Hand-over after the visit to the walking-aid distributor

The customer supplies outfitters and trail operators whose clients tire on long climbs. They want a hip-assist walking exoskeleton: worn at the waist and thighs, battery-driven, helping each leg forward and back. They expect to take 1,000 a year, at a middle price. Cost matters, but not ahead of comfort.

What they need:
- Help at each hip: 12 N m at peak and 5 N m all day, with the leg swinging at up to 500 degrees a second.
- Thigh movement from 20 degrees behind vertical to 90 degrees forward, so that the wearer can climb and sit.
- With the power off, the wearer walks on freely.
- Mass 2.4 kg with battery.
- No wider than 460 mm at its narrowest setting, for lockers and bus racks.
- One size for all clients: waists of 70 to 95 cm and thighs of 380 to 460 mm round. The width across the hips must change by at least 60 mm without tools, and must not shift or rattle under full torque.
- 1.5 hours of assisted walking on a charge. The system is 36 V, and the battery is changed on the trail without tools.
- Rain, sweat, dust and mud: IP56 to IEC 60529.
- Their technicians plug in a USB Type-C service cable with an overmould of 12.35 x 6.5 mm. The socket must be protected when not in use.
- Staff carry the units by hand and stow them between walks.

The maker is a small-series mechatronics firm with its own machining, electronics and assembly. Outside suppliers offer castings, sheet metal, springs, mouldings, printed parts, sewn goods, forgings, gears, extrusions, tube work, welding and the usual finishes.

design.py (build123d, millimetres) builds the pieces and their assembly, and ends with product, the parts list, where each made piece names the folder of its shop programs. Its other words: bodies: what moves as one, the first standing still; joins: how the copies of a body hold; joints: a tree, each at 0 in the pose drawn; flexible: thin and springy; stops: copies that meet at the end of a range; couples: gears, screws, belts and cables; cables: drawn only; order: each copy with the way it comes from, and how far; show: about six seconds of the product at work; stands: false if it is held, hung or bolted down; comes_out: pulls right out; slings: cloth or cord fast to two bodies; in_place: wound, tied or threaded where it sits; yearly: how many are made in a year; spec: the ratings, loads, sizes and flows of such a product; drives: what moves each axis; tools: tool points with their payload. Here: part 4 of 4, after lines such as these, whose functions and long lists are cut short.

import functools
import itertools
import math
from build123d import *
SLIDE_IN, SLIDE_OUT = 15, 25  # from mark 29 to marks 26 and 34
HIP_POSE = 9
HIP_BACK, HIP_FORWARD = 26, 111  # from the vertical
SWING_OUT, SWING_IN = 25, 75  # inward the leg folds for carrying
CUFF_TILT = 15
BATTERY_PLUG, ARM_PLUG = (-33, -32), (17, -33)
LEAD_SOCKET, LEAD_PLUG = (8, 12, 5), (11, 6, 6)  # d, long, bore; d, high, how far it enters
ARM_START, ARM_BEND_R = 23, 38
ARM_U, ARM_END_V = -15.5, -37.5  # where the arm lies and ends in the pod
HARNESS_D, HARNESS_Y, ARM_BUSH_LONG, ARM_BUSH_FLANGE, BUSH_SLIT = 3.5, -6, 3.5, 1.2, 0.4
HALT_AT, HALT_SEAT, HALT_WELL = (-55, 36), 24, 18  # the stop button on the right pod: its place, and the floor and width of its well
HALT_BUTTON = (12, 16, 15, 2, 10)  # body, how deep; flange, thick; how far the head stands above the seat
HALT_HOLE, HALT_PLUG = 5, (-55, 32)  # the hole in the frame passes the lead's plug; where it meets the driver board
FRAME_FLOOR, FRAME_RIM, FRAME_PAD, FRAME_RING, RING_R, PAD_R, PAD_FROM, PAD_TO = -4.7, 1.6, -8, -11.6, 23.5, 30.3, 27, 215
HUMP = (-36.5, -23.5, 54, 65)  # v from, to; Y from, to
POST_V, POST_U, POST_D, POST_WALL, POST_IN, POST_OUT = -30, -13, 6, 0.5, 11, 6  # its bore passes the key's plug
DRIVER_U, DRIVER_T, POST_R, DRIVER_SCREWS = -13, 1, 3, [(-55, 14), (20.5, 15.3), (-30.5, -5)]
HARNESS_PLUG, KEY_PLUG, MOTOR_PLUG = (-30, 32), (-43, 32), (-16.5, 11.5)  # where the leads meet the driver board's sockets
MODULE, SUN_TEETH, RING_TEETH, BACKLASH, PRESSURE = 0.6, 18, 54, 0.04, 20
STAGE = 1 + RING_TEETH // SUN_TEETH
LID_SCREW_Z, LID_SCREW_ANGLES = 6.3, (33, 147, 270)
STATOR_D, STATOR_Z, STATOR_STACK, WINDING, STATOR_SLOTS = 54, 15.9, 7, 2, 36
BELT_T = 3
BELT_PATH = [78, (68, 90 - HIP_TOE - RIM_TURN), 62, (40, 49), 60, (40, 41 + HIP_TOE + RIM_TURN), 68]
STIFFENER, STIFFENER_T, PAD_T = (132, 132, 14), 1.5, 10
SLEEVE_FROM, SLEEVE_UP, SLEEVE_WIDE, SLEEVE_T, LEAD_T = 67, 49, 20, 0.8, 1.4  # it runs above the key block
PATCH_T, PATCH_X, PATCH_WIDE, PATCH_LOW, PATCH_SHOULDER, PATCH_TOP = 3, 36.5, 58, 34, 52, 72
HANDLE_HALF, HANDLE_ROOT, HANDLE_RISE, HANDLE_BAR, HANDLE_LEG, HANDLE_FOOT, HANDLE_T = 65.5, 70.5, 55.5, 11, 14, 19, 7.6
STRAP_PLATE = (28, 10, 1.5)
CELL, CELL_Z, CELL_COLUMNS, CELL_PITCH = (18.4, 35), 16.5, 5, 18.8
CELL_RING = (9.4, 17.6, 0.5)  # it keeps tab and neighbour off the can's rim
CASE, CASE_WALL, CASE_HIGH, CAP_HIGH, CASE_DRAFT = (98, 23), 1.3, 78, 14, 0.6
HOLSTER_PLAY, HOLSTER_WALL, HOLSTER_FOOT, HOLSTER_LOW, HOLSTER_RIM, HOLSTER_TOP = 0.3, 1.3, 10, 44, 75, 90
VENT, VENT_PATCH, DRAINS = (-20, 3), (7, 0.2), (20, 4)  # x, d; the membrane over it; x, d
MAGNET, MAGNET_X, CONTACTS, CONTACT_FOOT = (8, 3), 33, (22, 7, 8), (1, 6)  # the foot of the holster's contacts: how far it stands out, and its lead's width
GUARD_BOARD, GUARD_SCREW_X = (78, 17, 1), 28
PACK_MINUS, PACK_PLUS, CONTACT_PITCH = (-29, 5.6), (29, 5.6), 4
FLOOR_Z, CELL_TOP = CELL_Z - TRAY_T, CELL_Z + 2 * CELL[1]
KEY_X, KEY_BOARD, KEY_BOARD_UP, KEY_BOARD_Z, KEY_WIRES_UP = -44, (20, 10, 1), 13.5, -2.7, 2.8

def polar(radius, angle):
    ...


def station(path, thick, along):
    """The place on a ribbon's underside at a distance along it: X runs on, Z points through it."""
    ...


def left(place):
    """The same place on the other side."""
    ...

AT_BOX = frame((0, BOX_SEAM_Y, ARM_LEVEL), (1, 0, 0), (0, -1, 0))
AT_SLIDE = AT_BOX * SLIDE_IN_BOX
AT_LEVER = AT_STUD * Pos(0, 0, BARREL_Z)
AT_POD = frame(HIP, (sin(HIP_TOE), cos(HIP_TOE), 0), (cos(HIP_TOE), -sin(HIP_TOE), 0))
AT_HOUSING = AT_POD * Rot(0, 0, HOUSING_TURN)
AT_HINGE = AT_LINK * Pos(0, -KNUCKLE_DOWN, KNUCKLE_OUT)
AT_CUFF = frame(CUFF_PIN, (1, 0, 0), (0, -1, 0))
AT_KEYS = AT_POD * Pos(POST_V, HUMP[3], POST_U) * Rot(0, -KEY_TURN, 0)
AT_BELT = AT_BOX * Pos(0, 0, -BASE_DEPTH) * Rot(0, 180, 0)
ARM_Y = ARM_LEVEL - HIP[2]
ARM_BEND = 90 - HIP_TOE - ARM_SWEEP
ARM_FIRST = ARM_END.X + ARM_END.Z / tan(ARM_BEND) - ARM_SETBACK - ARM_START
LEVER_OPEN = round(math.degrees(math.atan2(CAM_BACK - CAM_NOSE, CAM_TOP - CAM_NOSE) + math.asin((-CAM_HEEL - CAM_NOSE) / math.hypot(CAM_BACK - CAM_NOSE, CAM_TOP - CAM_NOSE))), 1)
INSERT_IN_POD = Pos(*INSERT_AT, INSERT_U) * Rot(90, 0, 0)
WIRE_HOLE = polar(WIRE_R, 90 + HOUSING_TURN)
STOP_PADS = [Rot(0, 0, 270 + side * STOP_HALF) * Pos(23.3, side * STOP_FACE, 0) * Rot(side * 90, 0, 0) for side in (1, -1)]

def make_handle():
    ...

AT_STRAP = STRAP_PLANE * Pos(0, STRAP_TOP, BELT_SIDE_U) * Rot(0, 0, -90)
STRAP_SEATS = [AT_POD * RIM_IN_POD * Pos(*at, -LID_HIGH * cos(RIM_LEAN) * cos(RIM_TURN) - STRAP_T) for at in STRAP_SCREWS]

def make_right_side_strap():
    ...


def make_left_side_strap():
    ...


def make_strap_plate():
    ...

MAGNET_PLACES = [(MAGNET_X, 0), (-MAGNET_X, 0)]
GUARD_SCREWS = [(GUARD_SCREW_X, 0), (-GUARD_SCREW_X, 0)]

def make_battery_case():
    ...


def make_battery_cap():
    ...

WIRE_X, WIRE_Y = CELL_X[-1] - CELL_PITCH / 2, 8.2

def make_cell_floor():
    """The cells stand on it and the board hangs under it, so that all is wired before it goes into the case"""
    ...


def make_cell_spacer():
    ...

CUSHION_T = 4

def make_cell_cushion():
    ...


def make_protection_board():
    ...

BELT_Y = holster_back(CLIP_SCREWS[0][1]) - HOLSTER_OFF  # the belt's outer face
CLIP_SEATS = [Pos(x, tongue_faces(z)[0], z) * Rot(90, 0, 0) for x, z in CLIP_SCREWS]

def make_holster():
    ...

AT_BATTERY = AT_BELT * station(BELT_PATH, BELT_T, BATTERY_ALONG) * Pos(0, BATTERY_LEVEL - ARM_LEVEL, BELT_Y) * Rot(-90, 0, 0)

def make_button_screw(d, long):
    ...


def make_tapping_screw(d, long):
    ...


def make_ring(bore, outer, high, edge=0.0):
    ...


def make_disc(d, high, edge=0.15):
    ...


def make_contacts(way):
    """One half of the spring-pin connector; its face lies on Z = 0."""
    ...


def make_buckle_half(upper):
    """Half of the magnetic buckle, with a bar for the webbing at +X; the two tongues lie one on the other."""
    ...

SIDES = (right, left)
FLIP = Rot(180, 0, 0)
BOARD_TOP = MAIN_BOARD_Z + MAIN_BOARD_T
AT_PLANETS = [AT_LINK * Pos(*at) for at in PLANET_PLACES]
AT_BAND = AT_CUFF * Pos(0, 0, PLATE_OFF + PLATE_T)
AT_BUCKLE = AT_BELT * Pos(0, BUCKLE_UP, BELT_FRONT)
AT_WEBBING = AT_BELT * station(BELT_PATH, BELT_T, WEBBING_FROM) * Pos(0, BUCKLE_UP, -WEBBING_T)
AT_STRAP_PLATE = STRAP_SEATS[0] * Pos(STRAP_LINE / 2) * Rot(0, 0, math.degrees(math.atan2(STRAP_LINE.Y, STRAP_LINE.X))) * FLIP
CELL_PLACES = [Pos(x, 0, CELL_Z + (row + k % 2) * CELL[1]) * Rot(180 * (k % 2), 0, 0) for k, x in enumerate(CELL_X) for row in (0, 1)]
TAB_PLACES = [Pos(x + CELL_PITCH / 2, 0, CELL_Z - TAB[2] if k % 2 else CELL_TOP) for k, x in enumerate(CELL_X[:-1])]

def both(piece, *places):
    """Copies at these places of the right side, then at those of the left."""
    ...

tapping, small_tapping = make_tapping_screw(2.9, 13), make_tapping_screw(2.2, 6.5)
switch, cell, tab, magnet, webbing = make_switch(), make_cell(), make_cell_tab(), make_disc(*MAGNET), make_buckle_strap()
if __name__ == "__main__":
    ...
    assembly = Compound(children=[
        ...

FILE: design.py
        AT_BELT * Pos(0, 0, -PATCH_T - HANDLE_T / 2) * make_handle(),  # Handle-1
        AT_STRAP * make_right_side_strap(),  # Right side strap-1
        left(AT_STRAP) * make_left_side_strap(),  # Left side strap-1
        *both(make_strap_plate(), AT_STRAP_PLATE),  # Strap plate
        *both(make_button_screw(3, 16), *(seat * Pos(0, 0, -STRAP_PLATE[2]) * FLIP for seat in STRAP_SEATS)),  # Strap screw
        *[place * webbing for place in (AT_WEBBING, left(AT_WEBBING) * Rot(0, 0, 180))],  # Buckle strap
        AT_BUCKLE * make_buckle_half(False),  # Buckle socket-1
        AT_BUCKLE * Rot(0, 0, 180) * make_buckle_half(True),  # Buckle tongue-1
        AT_BATTERY * make_holster(),  # Holster-1
        *[AT_BATTERY * seat * make_tapping_screw(2.2, 9.5) for seat in CLIP_SEATS],  # Holster screw
        AT_BATTERY * make_contacts(-1),  # Holster contacts-1
        *[AT_BATTERY * Pos(*at, -MAGNET[1]) * magnet for at in MAGNET_PLACES],  # Holster magnet
        AT_BATTERY * make_battery_case(),  # Battery case-1
        AT_BATTERY * make_battery_cap(),  # Battery cap-1
        AT_BATTERY * make_contacts(1),  # Battery contacts-1
        *[AT_BATTERY * Pos(*at) * magnet for at in MAGNET_PLACES],  # Battery magnet
        AT_BATTERY * Pos(0, 0, CONTACTS[2]) * make_protection_board(),  # Protection board-1
        *[AT_BATTERY * Pos(*at, CONTACTS[2]) * FLIP * small_tapping for at in GUARD_SCREWS],  # Protection board screw
        AT_BATTERY * Pos(0, 0, CELL_Z) * make_cell_floor(),  # Cell floor-1
        AT_BATTERY * Pos(0, 0, CELL_TOP) * FLIP * make_cell_spacer(),  # Cell spacer-1
        AT_BATTERY * Pos(VENT[0], 0, CASE_WALL) * make_disc(*VENT_PATCH, 0.05),  # Vent patch-1
        *[AT_BATTERY * place * cell for place in CELL_PLACES],  # Cell
        *[AT_BATTERY * place * Pos(0, 0, CELL[1] - CELL_RING[2]) * make_ring(*CELL_RING) for place in CELL_PLACES],  # Cell ring
        *[AT_BATTERY * place * tab for place in TAB_PLACES],  # Cell tab
        AT_BATTERY * Pos(0, 0, CASE_HIGH + CAP_HIGH - CASE_WALL - CUSHION_T) * make_cell_cushion(),  # Cell cushion-1
    ])


# ---------------------------------------------------------------- Product
OLIVE, CLOTH, STEEL = "#34332c plastic", "#403c3c fabric", "steel"
BLACK, DARK_OLIVE, RED = "#1b1b19 anodised", "#26251f anodised", "#9a1612 anodised"
MADE = {  # material, finish
    "Rear base": ("PA6-GF30", OLIVE), "Rear cover": ("PC-ABS", OLIVE), "Light guide": ("PC", "#f4f4f4 plastic"), "Power button": ("silicone", "#c8281a plastic"), "Port plug": ("silicone", OLIVE),
    "Main board": ("FR4", "green"), "Cross beam": ("aluminium 6061-T6", "aluminium"), "Guide clamp": ("aluminium 6061-T6", BLACK), "Clamp jaw": ("aluminium 6061-T6", BLACK), "Cam seat": ("aluminium 6061-T6", BLACK),
    "Barrel nut": ("stainless steel 303", "stainless steel"), "Cam lever": ("aluminium 6061-T6", RED), "Right arm": ("aluminium 6061-T6", BLACK), "Left arm": ("aluminium 6061-T6", BLACK),
    "Collar": ("aluminium 6063-T6", BLACK), "Nut bar": ("aluminium 6061-T6", "aluminium"), "Right pod frame": ("aluminium 6061-T6", BLACK), "Left pod frame": ("aluminium 6061-T6", BLACK),
    "Right outer shell": ("PC-ABS", OLIVE), "Left outer shell": ("PC-ABS", OLIVE), "Right inner shell": ("PC-ABS", OLIVE), "Left inner shell": ("PC-ABS", OLIVE), "Red insert": ("ABS", "#9a1612 plastic"),
    "Right driver board": ("FR4", "green"), "Left driver board": ("FR4", "green"), "Key post": ("stainless steel 304", "blackened steel"), "Key shell A": ("PC-ABS", OLIVE), "Key shell B": ("PC-ABS", OLIVE),
    "Key": ("silicone", "#1b1b19 plastic"), "Key board": ("FR4", "green"), "Drive housing": ("aluminium 6061-T6", BLACK), "Ring gear": ("alloy steel 42CrMo4", STEEL), "Motor cover": ("aluminium 6061-T6", BLACK),
    "Rotor shaft": ("bearing steel 100Cr6", STEEL), "Rotor bell": ("aluminium 6061-T6", "aluminium"), "First sun": ("case-hardening steel 16MnCr5", STEEL), "Second sun": ("case-hardening steel 16MnCr5", STEEL),
    "Planet": ("case-hardening steel 16MnCr5", STEEL), "First carrier": ("alloy steel 42CrMo4", STEEL), "Output hub": ("aluminium 7075-T6", "aluminium"), "Inner hub": ("aluminium 7075-T6", "aluminium"),
    "Hip link": ("aluminium 7075-T6", DARK_OLIVE), "Strut block": ("aluminium 7075-T6", DARK_OLIVE), "Clamp plate": ("aluminium 6061-T6", DARK_OLIVE),
    "Right strut": ("aluminium 6061-T6", "#232320 anodised"), "Left strut": ("aluminium 6061-T6", "#232320 anodised"),
    "Cuff knuckle": ("aluminium 6063-T6", BLACK), "Thigh plate": ("PA6", "#232320 plastic"),
    "Cuff band": ("fabric", CLOTH), "Cuff lining": ("fabric", CLOTH), "Belt": ("fabric", CLOTH), "Stiffener": ("aluminium 7075-T6", BLACK), "Lumbar pad": ("foam", CLOTH),
    "Left patch": ("fabric", CLOTH), "Right patch": ("fabric", CLOTH), "Handle": ("TPU", "#403c3c plastic"), "Right side strap": ("fabric", CLOTH), "Left side strap": ("fabric", CLOTH),
    "Strap plate": ("aluminium 5052-H32", BLACK), "Buckle strap": ("fabric", "#232320 fabric"), "Holster": ("PC-ABS V0", OLIVE), "Battery case": ("PC-ABS V0", OLIVE), "Battery cap": ("PC-ABS V0", OLIVE),
    "Protection board": ("FR4", "green"), "Cell tab": ("copper", "copper"), "Cell cushion": ("foam", "#1b1b19 plastic"), "Arm bush": ("silicone", "#1b1b19 plastic"),
    "Cell floor": ("PC-ABS V0", "#1b1b19 plastic"), "Cell spacer": ("PC-ABS V0", "#1b1b19 plastic"), "Right wiper": ("silicone", "#1b1b19 plastic"), "Left wiper": ("silicone", "#1b1b19 plastic"),
    "Thrust plate": ("stainless spring steel 301", "stainless steel"), "Lead sleeve": ("fabric", CLOTH),
}

# Machine screws carry a locking patch, which also seals the tapped holes that run through into the drive; screws that pass the wall of box or pod have a sealing patch under the head.
STANDARD = {
    "Board screw": "TAPPING 2.2x6.5", "Protection board screw": "TAPPING 2.2x6.5", "Holster screw": "TAPPING 2.2x9.5", "Cover screw": "TAPPING 2.9x13", "Shell screw": "TAPPING 2.9x13", "Belt screw": "TAPPING 2.9x9.5",
    "Beam screw": "ISO7380 M4x10", "Arm screw": "ISO7380 M4x16", "Clamp screw": "ISO4762 M4x18", "Ear screw": "ISO4762 M3x10", "Stop screw": "ISO4762 M2.5x4", "Draw screw": "ISO7380 M4x35", "Jaw screw": "ISO7380 M3x16",
    "Driver screw": "ISO7380 M2.5x6", "Foot screw": "ISO4762 M3x12", "Ring screw": "ISO10642 M2.5x8", "Motor cover screw": "ISO7380 M2.5x5", "Hub screw": "ISO4762 M3x16",
    "Strut screw": "ISO10642 M3x16", "Knuckle screw": "ISO7380 M3x12", "Strap screw": "ISO7380 M3x16", "Foot dowel": "ISO2338 3x10", "Arm dowel": "ISO2338 4x10", "Stop pin": "ISO2338 3x16",
    "O-ring": "ORING 59x1.5", "Holster magnet": "MAGNET 8x3", "Battery magnet": "MAGNET 8x3", "Rotor bearing outer ring": "BEARING 695", "Rotor bearing inner ring": "BEARING 695",
    "Tail bearing outer ring": "BEARING 684", "Tail bearing inner ring": "BEARING 684", "Seat O-ring": "ORING 14x1.5",
}
HIP_RATED, HIP_PEAK = 5, 12  # N m; through 16 to 1 at 94 %, on needles and with 2 g of synthetic gear grease, the motor gives 5.3 and 12.8
MOTOR = "frameless outer-rotor brushless motor 60 x 11, bore 38, 36 V, 0.35 N m rated, 0.85 N m peak, with thermistor"
BEARING = "thin section ball bearing 6806-2RS, 30 x 42 x 7, sealed, 2.9 kN"
SIDE_SWITCH = "side-push tact switch 6 x 3.5, 12 V 50 mA"
SPRING_PINS = "spring-pin battery connector, 4 poles, 50 V 8 A"
LEAD_CONNECTOR = "sealed round push-in connector, 8 mm, 3 poles, 60 V 10 A, IP67"
BEAD = "closed-cell polyurethane gasket bead, dispensed and foamed in place"
BUCKLE = "magnetic belt buckle with ladder lock for 25 mm webbing"
UNITS = {  # what it is, material, finish, grams
    "Stator": (MOTOR, "electrical steel and copper", "copper", 68), "Rotor": (MOTOR, "steel and NdFeB", STEEL, 30),
    "Output bearing outer ring": (BEARING, "bearing steel", STEEL, 15), "Output bearing inner ring": (BEARING, "bearing steel", STEEL, 11),
    "Planet needles": ("full set of needle rollers 4 x 6 x 4.8, fifteen of 1 mm", "bearing steel", STEEL, 0.44), "Hinge bush": ("flanged composite bush 6 x 8 x 4, flange 12", "steel, bronze and PTFE", STEEL, 1.13),
    "Hip angle magnet": ("nonius encoder ring 29 x 15 x 1.2, 32 and 31 pole pairs on its face", "bonded ferrite on steel", "black rubber", 3.5), "Stop pad": ("self-adhesive rubber bumper 6 x 1.5", "rubber", "black rubber", 0.05),
    "Cam washer": ("brass washer 4.3 x 12 x 1, DIN 9021", "brass", "brass", 0.8), "Power switch": (SIDE_SWITCH, "nylon and steel", "black plastic", 0.3), "Key switch": (SIDE_SWITCH, "nylon and steel", "black plastic", 0.3),
    "Cell": ("lithium-ion cell 18350, 3.6 V, 1.3 Ah, 10 A", "steel", "#3a6ea5 plastic", 25), "Holster contacts": (SPRING_PINS, "nylon and brass", "black plastic", 2.5), "Battery contacts": (SPRING_PINS, "nylon and brass", "black plastic", 2.5),
    "Carrier pin": ("hardened dowel pin 4 m6 x 8, steel, ISO 8734", "hardened steel, 60 HRC", "ground steel", 0.78), "Hub pin": ("hardened dowel pin 4 m6 x 20, steel, ISO 8734", "hardened steel, 60 HRC", "ground steel", 1.97),
    "Hinge pin": ("stainless dowel pin 6 m6 x 24, ISO 2338", "stainless steel", "stainless steel", 5.3), "Cuff pin": ("stainless dowel pin 4 m6 x 24, ISO 2338", "stainless steel", "stainless steel", 2.4),
    "Screw keeper": ("self-adhesive rubber washer 3.6 x 9 x 5.5", "rubber", "black rubber", 0.35), "Clamp liner": ("self-adhesive PTFE-glass tape 0.25 x 24, 56 long", "PTFE and glass cloth", "#b89a6a plastic", 0.7),
    "Output spring": ("wave spring 39.4 x 41.7 x 0.3, six waves, free height 1.8, 40 N", "spring steel", STEEL, 0.35), "Rotor spring": ("wave washer 5.2 x 7.2 x 0.1, 8 N", "spring steel", STEEL, 0.02),
    "Bell shim": ("hardened shim ring 14 x 30 x 0.2", "spring steel", STEEL, 0.87), "Blanking plug": ("rubber blanking plug for a 4 mm hole", "rubber", "black rubber", 0.1),
    "Box gasket": (BEAD, "foam", "black rubber", 0.3), "Right pod gasket": (BEAD, "foam", "black rubber", 0.15), "Left pod gasket": (BEAD, "foam", "black rubber", 0.15),
    "Lead socket": (LEAD_CONNECTOR, "nylon and brass", "black plastic", 1.2), "Lead plug": (LEAD_CONNECTOR + ", moulded on the holster's lead", "TPU and brass", "black plastic", 1.2),
    "Cell ring": ("self-adhesive fish-paper ring for 18 mm cells", "paper", "#3f5a48 plastic", 0.08), "Vent patch": ("self-adhesive ePTFE vent, 7 mm, bursts at 1 bar", "membrane on a ring of acrylic adhesive", "white plastic", 0.01),
    "Hook tape": ("sew-on hook tape 20 x 40", "fabric", CLOTH, 0.3), "Rotor angle magnet": ("encoder magnet, disc 6 x 2.5, diametrically magnetised", "NdFeB", STEEL, 0.53),
    "Lead grommet": ("rubber grommet for an 11 mm hole, 11 x 7.7, 1.5 mm panel", "rubber", "black rubber", 0.55),
    "Stop button": ("sealed push-button for a 12 mm hole, raised red head, normally closed, 50 V 100 mA, IP67, with lead", "nylon and steel", "#c8281a plastic", 5),
    "Buckle socket": (BUCKLE, "acetal and NdFeB", "black plastic", 9), "Buckle tongue": (BUCKLE, "acetal and NdFeB", "black plastic", 9),
}


def spot(place, *at):
    return [round(c, 3) for c in (place * Pos(*at)).position]


def heading(place, *to):
    return [round(c, 5) for c in ((place * Pos(*to)).position - place.position).normalized()]


def named(piece, count, skip=0):
    return [f"{piece}-{skip + k + 1}" for k in range(count)]


def put(copies, place=None, *to, travel=30):
    """A step of the order: copies come to their seats from this way."""
    step = {"put": [copies] if isinstance(copies, str) else copies}
    return step | {"from": heading(place, *to), "travel": travel} if place else step


def group(name, *steps):
    return {"group": name, "steps": list(steps)}


def lead(body, place, *points):
    """Points of a cable in a frame, each (place, direction)."""
    return [[body, spot(place, *at), heading(place, *to)] for at, to in points]


class Side:
    """The bodies, joints, joins, cables and steps of one leg, from the lever to the cuff."""

    def __init__(self, hand):
        self.hand, self.name, self.mirror = hand, ("right", "left")[hand], SIDES[hand]
        self.arm, self.wiper, self.frame, self.gasket, self.outer, self.inner, self.board, self.strut, self.strap = (
            f"{self.name.title()} {piece}-1" for piece in ("arm", "wiper", "pod frame", "pod gasket", "outer shell", "inner shell", "driver board", "strut", "side strap"))
        self.key_shells = [self.one("Key shell A"), self.one("Key shell B")][::1 - 2 * hand]  # outer, inner
        self.stop_button = [] if hand else ["Stop button-1"]  # on the right pod only

    def __call__(self, word):
        return f"{self.name} {word}"

    def one(self, piece):
        return f"{piece}-{self.hand + 1}"

    def ones(self, *pieces):
        return [self.one(piece) for piece in pieces]

    def all(self, piece, count):
        return named(piece, count, self.hand * count)

    def bearing(self, kind, k=0):
        """Its outer and inner ring; of the two output bearings, k is 0 for the one toward the motor."""
        return [self.all(f"{kind} bearing {ring} ring", 1 + (kind == "Output"))[k] for ring in ("outer", "inner")]

    def put(self, copies, place, *to, travel=30):
        return put(copies, self.mirror(place * Pos()), *((-to[0] if self.hand else to[0]), *to[1:]), travel=travel)

    def lead(self, body, place, *points):
        flip = lambda p: (-p[0], *p[1:]) if self.hand else p
        return lead(body, self.mirror(place), *((flip(at), flip(to)) for at, to in points))

    def joint(self, name, on, moves, place, axis, kind="hinge", **more):
        """Both sides count their angles alike."""
        x, y, z = heading(place, *axis)
        mirror = ([-x, y, z] if kind == "slide" else [x, -y, -z]) if self.hand else [x, y, z]
        return {"name": self(name), "type": kind, "on": on, "moves": self(moves), "at": spot(self.mirror(place)), "axis": mirror, **more}

    def bodies(self):
        one, ones, each = self.one, self.ones, self.all
        planets = {self(f"planet {k + 1}"): list(pair) for k, pair in enumerate(zip(each("Planet", 6), each("Planet needles", 6)))}
        return {
            self("lever"): [one("Cam lever")],
            self("pod"): [self.arm, self.frame, self.gasket, self.outer, self.inner, self.board, *self.key_shells, *self.stop_button, *ones("Collar", "Nut bar", "Stop screw", "Output spring", "Red insert", "Key post", "Key", "Key board", "Key switch", "Drive housing", "Ring gear", "Stator", "O-ring", "Motor cover", "Strap plate"),
                          *each("Arm screw", 2), *each("Arm dowel", 2), *each("Shell screw", 3), *each("Driver screw", 3), *each("Foot screw", 4), *each("Foot dowel", 2), *each("Stop pad", 2), *each("Ring screw", 6), *each("Motor cover screw", 3),
                          *each("Output bearing outer ring", 2), self.bearing("Rotor")[0], *each("Strap screw", 2), *each("Arm bush", 2)],
            self("link"): [*ones("Hip link", "Output hub", "Inner hub", "Hip angle magnet", "Thrust plate", "Hinge pin"), *each("Hub pin", 3), *each("Hub screw", 6), *each("Output bearing inner ring", 2), self.bearing("Tail")[0]],
            self("rotor"): [*ones("Rotor", "Rotor bell", "Rotor shaft", "First sun", "Rotor angle magnet", "Rotor spring", "Bell shim"), self.bearing("Rotor")[1], self.bearing("Tail")[1]],
            self("carrier"): [*ones("First carrier", "Second sun"), *each("Carrier pin", 3)],
            **planets,
            self("strut"): [self.strut, *ones("Strut block", "Clamp plate", "Cuff knuckle", "Cuff pin"), *each("Hinge bush", 2), *each("Strut screw", 4), *each("Knuckle screw", 2)],
            self("cuff"): [*ones("Thigh plate", "Cuff band", "Cuff lining"), *each("Hook tape", 2)],
        }

    def joins(self):
        one, each = self.one, self.all
        rings = [(self.bearing("Output", 0)[1], one("Output hub")), *zip(self.bearing("Output", 1), (self.frame, one("Inner hub"))),
                 (self.bearing("Rotor")[0], one("Motor cover")), *zip(self.bearing("Tail"), self.ones("Inner hub", "Rotor shaft"))]
        pressed = [*rings, *((pin, one(seat)) for piece, count, seat in (("Hub pin", 3, "Output hub"), ("Carrier pin", 3, "First carrier"), ("Foot dowel", 2, "Drive housing"), ("Hinge bush", 2, "Strut block")) for pin in each(piece, count)),
                   *(self.ones(*pair) for pair in (("First sun", "Rotor shaft"), ("Rotor bell", "Rotor shaft"), ("Hinge pin", "Hip link"), ("Cuff pin", "Cuff knuckle"), ("Stop pin", "Guide clamp"), ("Screw keeper", "Draw screw"))),
                   *((pin, self.frame) for pin in each("Arm dowel", 2)), *((bush, self.arm) for bush in each("Arm bush", 2))]
        glued = [(one("Collar"), self.arm), (one("Nut bar"), self.arm), (one("Red insert"), self.outer), (one("Key post"), self.frame), (one("Key post"), self.key_shells[1]), (one("Key board"), self.key_shells[1]),
                 *((pad, one("Drive housing")) for pad in each("Stop pad", 2)), *zip(each("Clamp liner", 2), self.ones("Guide clamp", "Clamp jaw")), (self.gasket, self.frame), *((button, self.outer) for button in self.stop_button),
                 (self.bearing("Output", 0)[0], one("Drive housing")),
                 *(self.ones(*pair) for pair in (("Screw keeper", "Guide clamp"), ("Stator", "Ring gear"), ("Second sun", "First carrier"), ("Rotor", "Rotor bell"), ("Bell shim", "Rotor bell"),
                                                 ("Rotor angle magnet", "Rotor shaft"), ("Hip angle magnet", "Inner hub")))]
        sewn = [(self.strap, "Belt-1"), (one("Buckle strap"), "Belt-1"), self.ones("Cuff band", "Thigh plate"), self.ones("Cuff lining", "Cuff band"), *((tape, one("Cuff band")) for tape in each("Hook tape", 2))]
        return [*([*pair, how] for pairs, how in ((pressed, "press"), (glued, "glue"), (sewn, "sew")) for pair in pairs),
                [*self.key_shells, "glue"], [one("Key switch"), one("Key board"), "solder"]]

    def joints(self):
        pod, z = self("pod"), (0, 0, 1)
        return [
            # Open, the arm runs on PTFE: pushed at the pod, 129 off a guide of 56 (37 at the widest), friction takes 0.46 (0.7) of the push. The clamp is drawn with its play
            self.joint("lock", "frame", "lever", AT_LEVER, (-1, 0, 0), range=[0, LEVER_OPEN], holds_by="hand"),
            self.joint("width", "frame", "pod", AT_SLIDE, (1, 0, 0), "slide", range=[-SLIDE_IN, SLIDE_OUT], after={self("lock"): 90}, holds_by=[self.all("Clamp liner", 2)[1], self.arm]),
            self.joint("hip", pod, "link", AT_POD, z, range=[-HIP_BACK - HIP_POSE, HIP_FORWARD - HIP_POSE]),
            self.joint("rotor", pod, "rotor", AT_POD, z),
            self.joint("carrier", pod, "carrier", AT_POD, z),
            *(self.joint(f"planet {k + 1}", self("link" if k < 3 else "carrier"), f"planet {k + 1}", AT_PLANETS[k % 3], z) for k in range(6)),
            # Swing and tilt are free and follow the thigh. A leg folds right in once it is raised past the other.
            self.joint("swing", self("link"), "strut", AT_HINGE, (-1, 0, 0), range=[-SWING_IN, SWING_OUT], after={self("hip"): 30}, holds_by="hand"),
            self.joint("tilt", self("strut"), "cuff", AT_CUFF, (1, 0, 0), range=[-CUFF_TILT, CUFF_TILT], holds_by="hand"),
        ]

    def stops(self):
        ends = [("lock", (0, LEVER_OPEN), self.ones("Cam lever", "Cam washer")), ("width", (-SLIDE_IN,), [self.all("Arm bush", 2)[0], "Rear cover-1"]), ("width", (SLIDE_OUT,), self.ones("Stop screw", "Stop pin")),
                ("swing", (-SWING_IN, SWING_OUT), self.ones("Strut block", "Hip link")), ("tilt", (-CUFF_TILT, CUFF_TILT), self.ones("Thigh plate", "Cuff knuckle"))]
        return [{"joint": self(joint), "at": at, "between": between} for joint, both_ends, between in ends for at in both_ends]

    def couples(self):
        planets, ring = self.all("Planet", 6), self.one("Ring gear")
        return [
            *({"follows": self(f"planet {k + 1}"), "drive": self("hip" if k < 3 else "carrier"), "ratio": -RING_TEETH / SUN_TEETH, "between": [planets[k], ring], "planet": True} for k in range(6)),
            {"follows": self("carrier"), "drive": self("hip"), "ratio": STAGE, "between": [self.one("Second sun"), planets[0]], "planet": True},
            {"follows": self("rotor"), "drive": self("carrier"), "ratio": STAGE, "between": [self.one("First sun"), planets[3]], "planet": True},
        ]

    def cables(self):
        pod, low, socket, turn = self("pod"), HARNESS_Y, DRIVER_U - DRIVER_T - 1.2, 3 * HARNESS_D
        bend = [Pos(ARM_START + ARM_FIRST, low, -ARM_BEND_R) * Rot(0, ARM_BEND * k / 3, 0) * Pos(0, 0, ARM_BEND_R) for k in range(4)]
        over = 2 + 4 * self.hand  # the two slack loops lie one over the other
        harness = [*self.lead("frame", AT_BOX, ((*ARM_PLUG, BOARD_TOP + 2), (-1, 0, 0.1)), ((0, ARM_PLUG[1], 0.6 * over), (-1, 0.1, over / 25)), ((-13, -20, over), (0, 1, 0.1))),
                   *self.lead(pod, AT_SLIDE, ((ARM_START - 2, low, 0), (1, 0, 0))),
                   *(point for place in bend for point in self.lead(pod, AT_SLIDE * place, ((0, 0, 0), (1, 0, 0)))),
                   *self.lead(pod, AT_POD, ((ARM_END_V, ARM_Y + low, ARM_U), (1, 0, 0)), ((ARM_END_V + turn, ARM_Y + low - turn, socket - 0.8), (0, -1, 0)), ((ARM_END_V + turn, HARNESS_PLUG[1], socket - 0.8), (0, -1, 0)))]
        keys = [[*self.lead(pod, AT_KEYS * Pos(0, 0, z), ((KEY_X + 1, KEY_BOARD_UP + KEY_WIRES_UP, -0.6), (1, 0, 0)), ((-14, 11, 0), (1, -0.3, 0)), ((-4.6, 9, 0), (1, -0.2, 0)), ((0, 4, 0), (0, -1, 0))),
                 *self.lead(pod, AT_POD * Pos(z, 0, z), ((POST_V, HUMP[2] - 1, POST_U), (0, -1, 0)), ((POST_V - 1, 44, -9.5), (0, -1, 0)), ((POST_V - 6, 37, -10.5), (-1, -0.2, -0.4)), ((*KEY_PLUG, socket - 0.4), (0, -1, 0)))] for z in (0.45, -0.45)]
        windings = [(d, self.lead(pod, AT_POD * Pos(WIRE_HOLE[0] + x, WIRE_HOLE[1] + y), ((0, 0, STATOR_Z - WINDING), (0, 0, -1)), ((0, 0, FRAME_PAD), (0, 0, -1)), ((x, MOTOR_PLUG[1] - WIRE_HOLE[1] - y, socket), (0, -1, 0))))
                    for d, x, y in ((1.1, -1.2, 0), (1.1, 0, 0), (1.1, 1.2, 0), (0.9, 0, 1.2))]
        halt = [] if self.hand else [self.lead(pod, AT_POD * Pos(x, 0), ((*HALT_AT, HALT_SEAT - HALT_BUTTON[1]), (0, 0, -1)), ((*HALT_AT, DRIVER_U + 1), (0, 0, -1)), ((*HALT_PLUG, socket - 0.4), (0, -1, 0))) for x in (0.45, -0.45)]
        return [{"d": d, "finish": "black rubber", "through": way} for d, way in ((HARNESS_D, harness), *((0.8, way) for way in keys + halt), *windings)]

    def pod_steps(self):
        one, each = self.one, self.all
        out, inward = (lambda copies, travel=30, way=way: self.put(copies, AT_POD, 0, 0, way, travel=travel) for way in (1, -1))
        at = lambda name: "@" + self(name)
        planets = [[group(self(f"planet set {k + 1}"), put(planet), inward(needles, 10)), out(at(f"planet set {k + 1}"))] for k, (planet, needles) in enumerate(zip(each("Planet", 6), each("Planet needles", 6)))]
        bushes = each("Arm bush", 2)
        return [
            group(self("inner hub"), put(one("Inner hub")), out(self.bearing("Tail"), 15), inward(self.bearing("Output", 1))),
            group(self("housing"), put(one("Drive housing")), inward(each("Foot dowel", 2), 15), *(self.put(pad, AT_HOUSING * seat, 0, 0, 1, travel=10) for pad, seat in zip(each("Stop pad", 2), STOP_PADS)),
                  out(one("Ring gear")), out(each("Ring screw", 6)), out(one("Stator")), out(one("O-ring"))),
            group(self("first carrier"), put(one("First carrier")), out(each("Carrier pin", 3), 15), inward(one("Second sun"), 15)),
            group(self("rotor set"), put(one("Rotor shaft")), *(inward(one(piece), 45) for piece in ("Rotor bell", "First sun", "Bell shim", "Rotor"))),
            group(self("motor cover"), put(one("Motor cover")), inward(self.bearing("Rotor"), 35)),
            *(steps[0] for steps in planets),
            group(self("drive"), put(one("Output hub")), out(self.bearing("Output", 0)), inward(one("Hip link")), inward(at("inner hub")), inward(each("Hub screw", 6)), out(each("Hub pin", 3)), inward(one("Hip angle magnet")),
                  out(one("Thrust plate")), out(one("Output spring")), out(at("housing"), 40), *(steps[1] for steps in planets[:3]), out(at("first carrier")), *(steps[1] for steps in planets[3:]),
                  out(at("rotor set"), 45), out(one("Rotor spring"), 15), out(at("motor cover"), 40),
                  *(self.put(screw, AT_HOUSING, *polar(1, a), 0, travel=12) for screw, a in zip(each("Motor cover screw", 3), LID_SCREW_ANGLES)), inward(one("Rotor angle magnet"), 10)),
            group(self("arm set"), put(self.arm), self.put(one("Collar"), AT_POD, 1, 0, 0, travel=65), self.put(one("Nut bar"), AT_POD, 1, 0, 0, travel=45), self.put(bushes[1], AT_POD, 1, 0, 0, travel=12),
                  self.put(bushes[0], AT_SLIDE, -1, 0, 0, travel=12), self.put(self.wiper, AT_SLIDE, -1, 0, 0, travel=80), self.put(one("Stop screw"), AT_SLIDE, 0, 1, 0, travel=12)),
            group(self("outer shell"), put(self.outer), self.put(one("Red insert"), AT_POD * INSERT_IN_POD, 0, 0, 1, travel=12), *(out(button) for button in self.stop_button)),
            group(self("key board"), put(one("Key board")), self.put(one("Key switch"), AT_KEYS, 0, 0, 1, travel=10)),
            group(self("key block"), put(self.key_shells[1]), *(self.put(copy, AT_KEYS, 0, 0, 1, travel=15) for copy in (one("Key post"), at("key board"), one("Key"), self.key_shells[0]))),
            group(self("pod set"), put(self.frame), out(each("Arm dowel", 2), 15), out(at("drive"), 40), inward(each("Foot screw", 4)), inward(self.board), inward(each("Driver screw", 3)), inward(at("arm set")), out(each("Arm screw", 2)),
                  self.put(at("key block"), AT_POD, 0, 1, 0), {"put": [self.gasket], "in_place": "poured"}, out(at("outer shell"), 50), inward(self.inner), inward(each("Shell screw", 3))),
        ]

    def leg_steps(self):
        one, each, at = self.one, self.all, lambda name: "@" + self(name)
        hinge = self.mirror(AT_HINGE)
        bushes = [{"put": [bush], "path": [[5 * c for c in self.put(bush, AT_HINGE, -way, 0, 0)["from"]], [20 * c for c in heading(hinge, 0, 1, 0)]]} for bush, way in zip(each("Hinge bush", 2), (1, -1))]
        return [
            group(self("cuff set"), put(one("Thigh plate")), self.put(one("Cuff band"), AT_CUFF, 0, 0, 1, travel=50), self.put(each("Hook tape", 2), AT_CUFF, 0, 0, -1, travel=10),
                  self.put(one("Cuff lining"), AT_CUFF, 0, 1, 0, travel=80)),
            group(self("leg"), put(one("Strut block")), *bushes, self.put(self.strut, AT_HINGE, 0, 0, 1), self.put(one("Clamp plate"), AT_HINGE, 0, 0, 1), self.put(each("Strut screw", 4), AT_HINGE, 0, 0, -1),
                  self.put(one("Cuff knuckle"), AT_CUFF, 0, 0, 1), self.put(each("Knuckle screw", 2), AT_CUFF, 0, 0, -1), self.put(at("cuff set"), AT_CUFF, 0, 0, 1), self.put(one("Cuff pin"), AT_CUFF, -1, 0, 0)),
            self.put(at("leg"), AT_HINGE, 0, -1, 0), self.put(one("Hinge pin"), AT_HINGE, -1, 0, 0),
        ]

    def clamp_steps(self):
        one, liners = self.one, self.all("Clamp liner", 2)
        rear, front = (lambda copies, travel=30, way=way: self.put(copies, AT_SLIDE, 0, 0, way, travel=travel) for way in (1, -1))
        return [group(self("clamp"), put(one("Guide clamp")), front(one("Stop pin")), rear(liners[0]), rear(one("Screw keeper"))), group(self("jaw"), put(one("Clamp jaw")), front(liners[1])),
                self.put("@" + self("clamp"), AT_SLIDE, 0, 1, 0), self.put(self.all("Clamp screw", 2), AT_SLIDE, 0, -1, 0),
                rear("@" + self("pod set"), 40), rear("@" + self("jaw")), rear(self.all("Jaw screw", 2)), front(one("Draw screw"), 45)]

    def lever_steps(self):
        rear = lambda copies: self.put(copies, AT_SLIDE, 0, 0, 1)
        return [group(self("lever set"), put(self.one("Cam lever")), self.put(self.one("Barrel nut"), AT_SLIDE, 1, 0, 0)), group(self("seat"), put(self.one("Cam seat")), rear(self.one("Seat O-ring"))),
                rear("@" + self("seat")), rear(self.one("Cam washer")), rear("@" + self("lever set"))]


LEGS = [Side(0), Side(1)]


def of_both(steps):
    return [item for leg in LEGS for item in steps(leg)]


def front(copies, travel=30):
    return put(copies, AT_BOX, 0, 0, -1, travel=travel)


def rear(copies, travel=30):
    return put(copies, AT_BOX, 0, 0, 1, travel=travel)


def above(copies, travel=100):
    return put(copies, AT_BATTERY, 0, 0, 1, travel=travel)


def below(copies, travel=20):
    return put(copies, AT_BATTERY, 0, 0, -1, travel=travel)


def battery_cables():
    """The flat lead from the holster along the inside of the belt to the main board, and the pack's own leads."""
    inside = lambda along, up=SLEEVE_UP, rise=0: lead("frame", AT_BELT * station(BELT_PATH, BELT_T, along), ((0, up, BELT_T), (-1, rise, 0)))
    behind, low, (x, y), over = BELT_Y - BELT_T, LEAD_T / 2 + 0.3 - HOLSTER_FOOT, BATTERY_PLUG, BELT_T + STIFFENER_T + LEAD_T / 2
    belt = [*lead("frame", AT_BATTERY, ((0, -CONTACTS[1] / 2 - CONTACT_FOOT[0], low), (0, -1, 0)), ((0, behind + 6, low), (0, -1, 0)), ((0, behind, low + 6), (0, 0, 1)), ((0, behind, 12), (0, 0, 1))),
            *inside(286, 27, 0.5), *inside(270, 35, 0.5), *inside(254, 43, 0.5), *(point for along in (236, 200, 175, 155, 135, 115, 95, 76) for point in inside(along)),
            *lead("frame", AT_BELT, ((SLEEVE_FROM - 3, SLEEVE_UP, over), (-1, 0, 0)), ((-x, 5, over), (0, -1, 0)), ((-x, y + LEAD_PLUG[0] / 2, over), (0, -1, 0)))]
    top = CONTACTS[2] + GUARD_BOARD[2]
    minus = lead("battery", AT_BATTERY, ((-WIRE_X - 1, WIRE_Y, CELL_Z + 2), (0, 0, -1)), ((-WIRE_X - 1, WIRE_Y - 0.3, FLOOR_Z), (0, -0.2, -1)), ((*PACK_MINUS, top), (0, -0.5, -1)))
    socket = [((WIRE_X + 5, -7.4, top + 2.2), (1, 0, 0)), ((GUARD_BOARD[0] / 2 + 3, -3.5, top + 1.8), (0, 1, 0)), ((GUARD_BOARD[0] / 2 - 0.5, 0, top + 1.5), (-1, 0, 0))]
    plus, taps = (lead("battery", AT_BATTERY, ((WIRE_X, side * WIRE_Y, CELL_TOP - 1), (0, 0, -1)), ((WIRE_X, side * WIRE_Y, FLOOR_Z + 0.7), (0, 0, -1)), *end) for side, end in ((1, [((*PACK_PLUS, top), (0, -0.5, -1))]), (-1, socket)))
    return [{"d": d, "finish": finish, "through": way} for d, finish, way in ((LEAD_T, "black rubber", belt), (1.3, "black rubber", minus), (1.3, "red rubber", plus), (0.8, "white rubber", taps))]


def stride(right_hip, left_hip):
    return {"move": {"right hip": right_hip, "left hip": left_hip, "right tilt": -right_hip / 8, "left tilt": -left_hip / 8}, "seconds": 0.6}


CELLS, CELL_RINGS, TABS = named("Cell", 2 * CELL_COLUMNS), named("Cell ring", 2 * CELL_COLUMNS), named("Cell tab", CELL_COLUMNS - 1)
BATTERY = ["Battery case-1", "Battery cap-1", "Battery contacts-1", "Protection board-1", "Cell cushion-1", "Cell floor-1", "Cell spacer-1", "Vent patch-1",
           *named("Battery magnet", 2), *named("Protection board screw", 2), *CELLS, *CELL_RINGS, *TABS]

product = {
    "name": "Hip-assist walking exoskeleton",
    "yearly": 1000,
    "pieces": {
        **{name: {"folder": name.lower().replace(" ", "_"), "material": material, "finish": finish} for name, (material, finish) in MADE.items()},
        **{name: {"bought": size} for name, size in STANDARD.items()},
        **{name: dict(zip(("bought", "material", "finish", "grams"), unit)) | ({"flexible": True} if name.endswith("spring") else {}) for name, unit in UNITS.items()},
    },
    "bodies": {"frame": ["Rear base-1"], "battery": BATTERY, **LEGS[0].bodies(), **LEGS[1].bodies()},
    "joins": [
        *of_both(Side.joins),
        ["Light guide-1", "Rear cover-1", "glue"], ["Power switch-1", "Main board-1", "solder"], ["Lead socket-1", "Main board-1", "solder"], ["Box gasket-1", "Rear base-1", "glue"],
        *([rubber, "Rear base-1", "snap"] for rubber in ("Lead grommet-1", *named("Blanking plug", 2))), ["Lead plug-1", "Lead socket-1", "press"], ["Lead sleeve-1", "Belt-1", "sew"],
        ["Lumbar pad-1", "Stiffener-1", "glue"],  # by self-adhesive hook and loop
        *([patch, other, "sew"] for patch in ("Left patch-1", "Right patch-1") for other in ("Belt-1", "Handle-1")),
        ["Buckle socket-1", "Buckle strap-1", "tie"], ["Buckle tongue-1", "Buckle strap-2", "tie"],  # held by the buckle's ladder locks
        *([piece, "Battery case-1", "glue"] for piece in ("Cell floor-1", "Battery contacts-1", "Vent patch-1")), *([*pair, "glue"] for pair in zip(CELL_RINGS, CELLS)),
        ["Holster contacts-1", "Holster-1", "glue"], *([magnet, "Holster-1", "glue"] for magnet in named("Holster magnet", 2)), *([magnet, "Battery case-1", "glue"] for magnet in named("Battery magnet", 2)),
        ["Battery cap-1", "Battery case-1", "weld"], ["Battery contacts-1", "Protection board-1", "solder"], ["Cell cushion-1", "Battery cap-1", "glue"],
        # Tabs are laser-welded; the two cells of a column are joined by a folded tab that is not drawn
        *([lower, upper, "weld"] for lower, upper in zip(CELLS[::2], CELLS[1::2])),
        *([tab, CELLS[2 * column + 1 - k % 2], "weld"] for k, tab in enumerate(TABS) for column in (k, k + 1)),
    ],
    "joints": [*of_both(Side.joints),
               {"name": "battery", "type": "slide", "on": "frame", "moves": "battery", "at": spot(AT_BATTERY), "axis": heading(AT_BATTERY, 0, 0, 1), "range": [0, HOLSTER_TOP + 5], "comes_out": True}],
    "stops": [*of_both(Side.stops), {"joint": "battery", "at": 0, "between": ["Battery case-1", "Holster-1"]}],
    "couples": of_both(Side.couples),
    "slings": [[leg.strap, "frame", leg("pod")] for leg in LEGS],
    "drives": [{"joint": leg("hip"), "by": leg.ones("Stator", "Rotor"), "rated": HIP_RATED, "peak": HIP_PEAK, "speed": 500, "brake": False} for leg in LEGS],
    "tools": [{"on": leg.one("Thigh plate"), "at": spot(leg.mirror(AT_BAND)), "payload_kg": 3.5} for leg in LEGS],
    # Rails: 36 V, 8.4 A peak, from ten cells by the protection board and its 12 A fuse, the spring pins, the flat belt lead and its plug, the main board's 10 A fuse and its main switch;
    #   5 V, 0.6 A, from a step-down converter on the main board for the three lamps, and 3.3 V from that; 6 V on each driver board, and 5 and 3.3 V from that.
    #   The pack is charged out of the holster, by the same pins; in holster and charger the fourth pin is bridged to plus, which wakes it.
    # Each hip motor (4.2 A peak): the bridge on its pod's driver board, by three phase leads; its thermistor by a pair beside them. Their plug passes the drive's slot, which is then potted.
    # Each driver board: 36 V, ground, CAN high and low and the enable line, by the five-core harness in its arm; the right one has a sixth core for the stop button.
    # Rotor and hip angle: two magnetic sensors on the driver board, with no cable. Each key: the driver's 3.3 V input, by a pair through the post.
    # The red button toggles a latch on the main board, which opens the main switch: all is off, whatever the controller does, and the legs swing free. There is no brake.
    # The stop button is closed at rest and ties the latch's hold line to ground, by the right driver board and the sixth core. Pushed, or with a wire broken, it drops the latch,
    #   and only the red button on the box switches on again. Its plug passes a hole in the right pod frame, which is then potted.
    # The belt lead's three cores, the thermistor's pair and the pack's nine cell taps are each drawn as one cable; the pack's leads start at folded tabs that are not drawn
    "cables": [*of_both(Side.cables), *battery_cables()],
    "order": [
        *of_both(Side.pod_steps),
        group("board", put("Main board-1"), rear("Power switch-1"), front("Lead socket-1")),
        group("base", put("Rear base-1"), {"put": ["Box gasket-1"], "in_place": "poured"}, front("Lead grommet-1", 10), rear("@board"), rear(named("Board screw", 4))),
        group("cover", put("Rear cover-1"), front("Light guide-1", 40)),
        group("belt", put("Belt-1"), rear(["Left patch-1", "Right patch-1"]), rear("Handle-1"), *(leg.put(leg.strap, AT_STRAP, 0, 0, 1) for leg in LEGS),
              front("Buckle socket-1"), front("Buckle tongue-1"), {"put": named("Buckle strap", 2), "in_place": "threaded"}, put("Lead sleeve-1", AT_BOX, 0, 1, 0, travel=100)),
        group("holster", put("Holster-1"), below("Holster contacts-1"), above(named("Holster magnet", 2))),
        *(group(f"cell {k + 1}", put(cell), (below if k // 2 % 2 else above)(ring, 10)) for k, (cell, ring) in enumerate(zip(CELLS, CELL_RINGS))),
        *(group(f"column {k + 1}", put(f"@cell {2 * k + 1}"), above(f"@cell {2 * k + 2}")) for k in range(CELL_COLUMNS)),
        group("cells", put("@column 1"), *(above(f"@column {k + 1}") for k in range(1, CELL_COLUMNS)), above(TABS[::2], 10), below(TABS[1::2])),
        group("protection board", put("Protection board-1"), below("Battery contacts-1")),
        group("core", put("Cell floor-1"), below("@protection board"), below(named("Protection board screw", 2)), above("@cells"), above("Cell spacer-1", 20)),
        group("cap", put("Battery cap-1"), below("Cell cushion-1")),
        group("battery set", put("Battery case-1"), below(named("Battery magnet", 2)), above("Vent patch-1"), above("@core"), above("@cap", 30)),
        put("Cross beam-1"),
        *of_both(Side.clamp_steps),
        front("@base", 40), front(named("Beam screw", 2)),
        *of_both(lambda leg: [leg.put(leg.one("Ear screw"), AT_SLIDE, 0, 0, -1)]),
        rear(["Power button-1", "Port plug-1"]), rear("@cover", 50), front(named("Cover screw", 4)),
        *of_both(Side.lever_steps), front(named("Blanking plug", 2), 10),
        put("@belt", AT_BOX, 0, 1, 0, travel=150), front("Stiffener-1"), front(named("Belt screw", 6)),
        *of_both(lambda leg: [leg.put(copies, STRAP_SEATS[0], 0, 0, -1) for copies in (leg.one("Strap plate"), leg.all("Strap screw", 2))]),
        *of_both(Side.leg_steps),
        above("@holster"), put(named("Holster screw", 2), AT_BATTERY, 0, -1, 0, travel=15), front("Lead plug-1", 20), front("Lumbar pad-1"), above("@battery set"),
    ],
    "show": [
        {"move": {"right lock": 90, "left lock": 90}, "seconds": 0.5}, {"move": {"right width": 12, "left width": 12}, "seconds": 0.6}, {"move": {"right lock": 0, "left lock": 0, "right swing": 4, "left swing": 4}, "seconds": 0.5},
        {"light": True, "seconds": 0.3}, stride(25, -25), stride(-25, 25), stride(25, -25), stride(-25, 25), stride(75, -10), stride(-10, 75), stride(0, 0),
    ],
    "stands": False,
    # IP56: the box by its bead, wipers, O-rings and plugs; each pod's board by its bead and the sealed bearing; each motor by its O-ring; the pack by its weld and bonded contacts. The holster drains.
    "spec": {"size": [460, None, None], "grams": 2400, "volts": 36, "ip": 56, "run_hours": 1.5, "loads": [{"joint": leg("hip"), "newton_metres": HIP_PEAK} for leg in LEGS]},
}
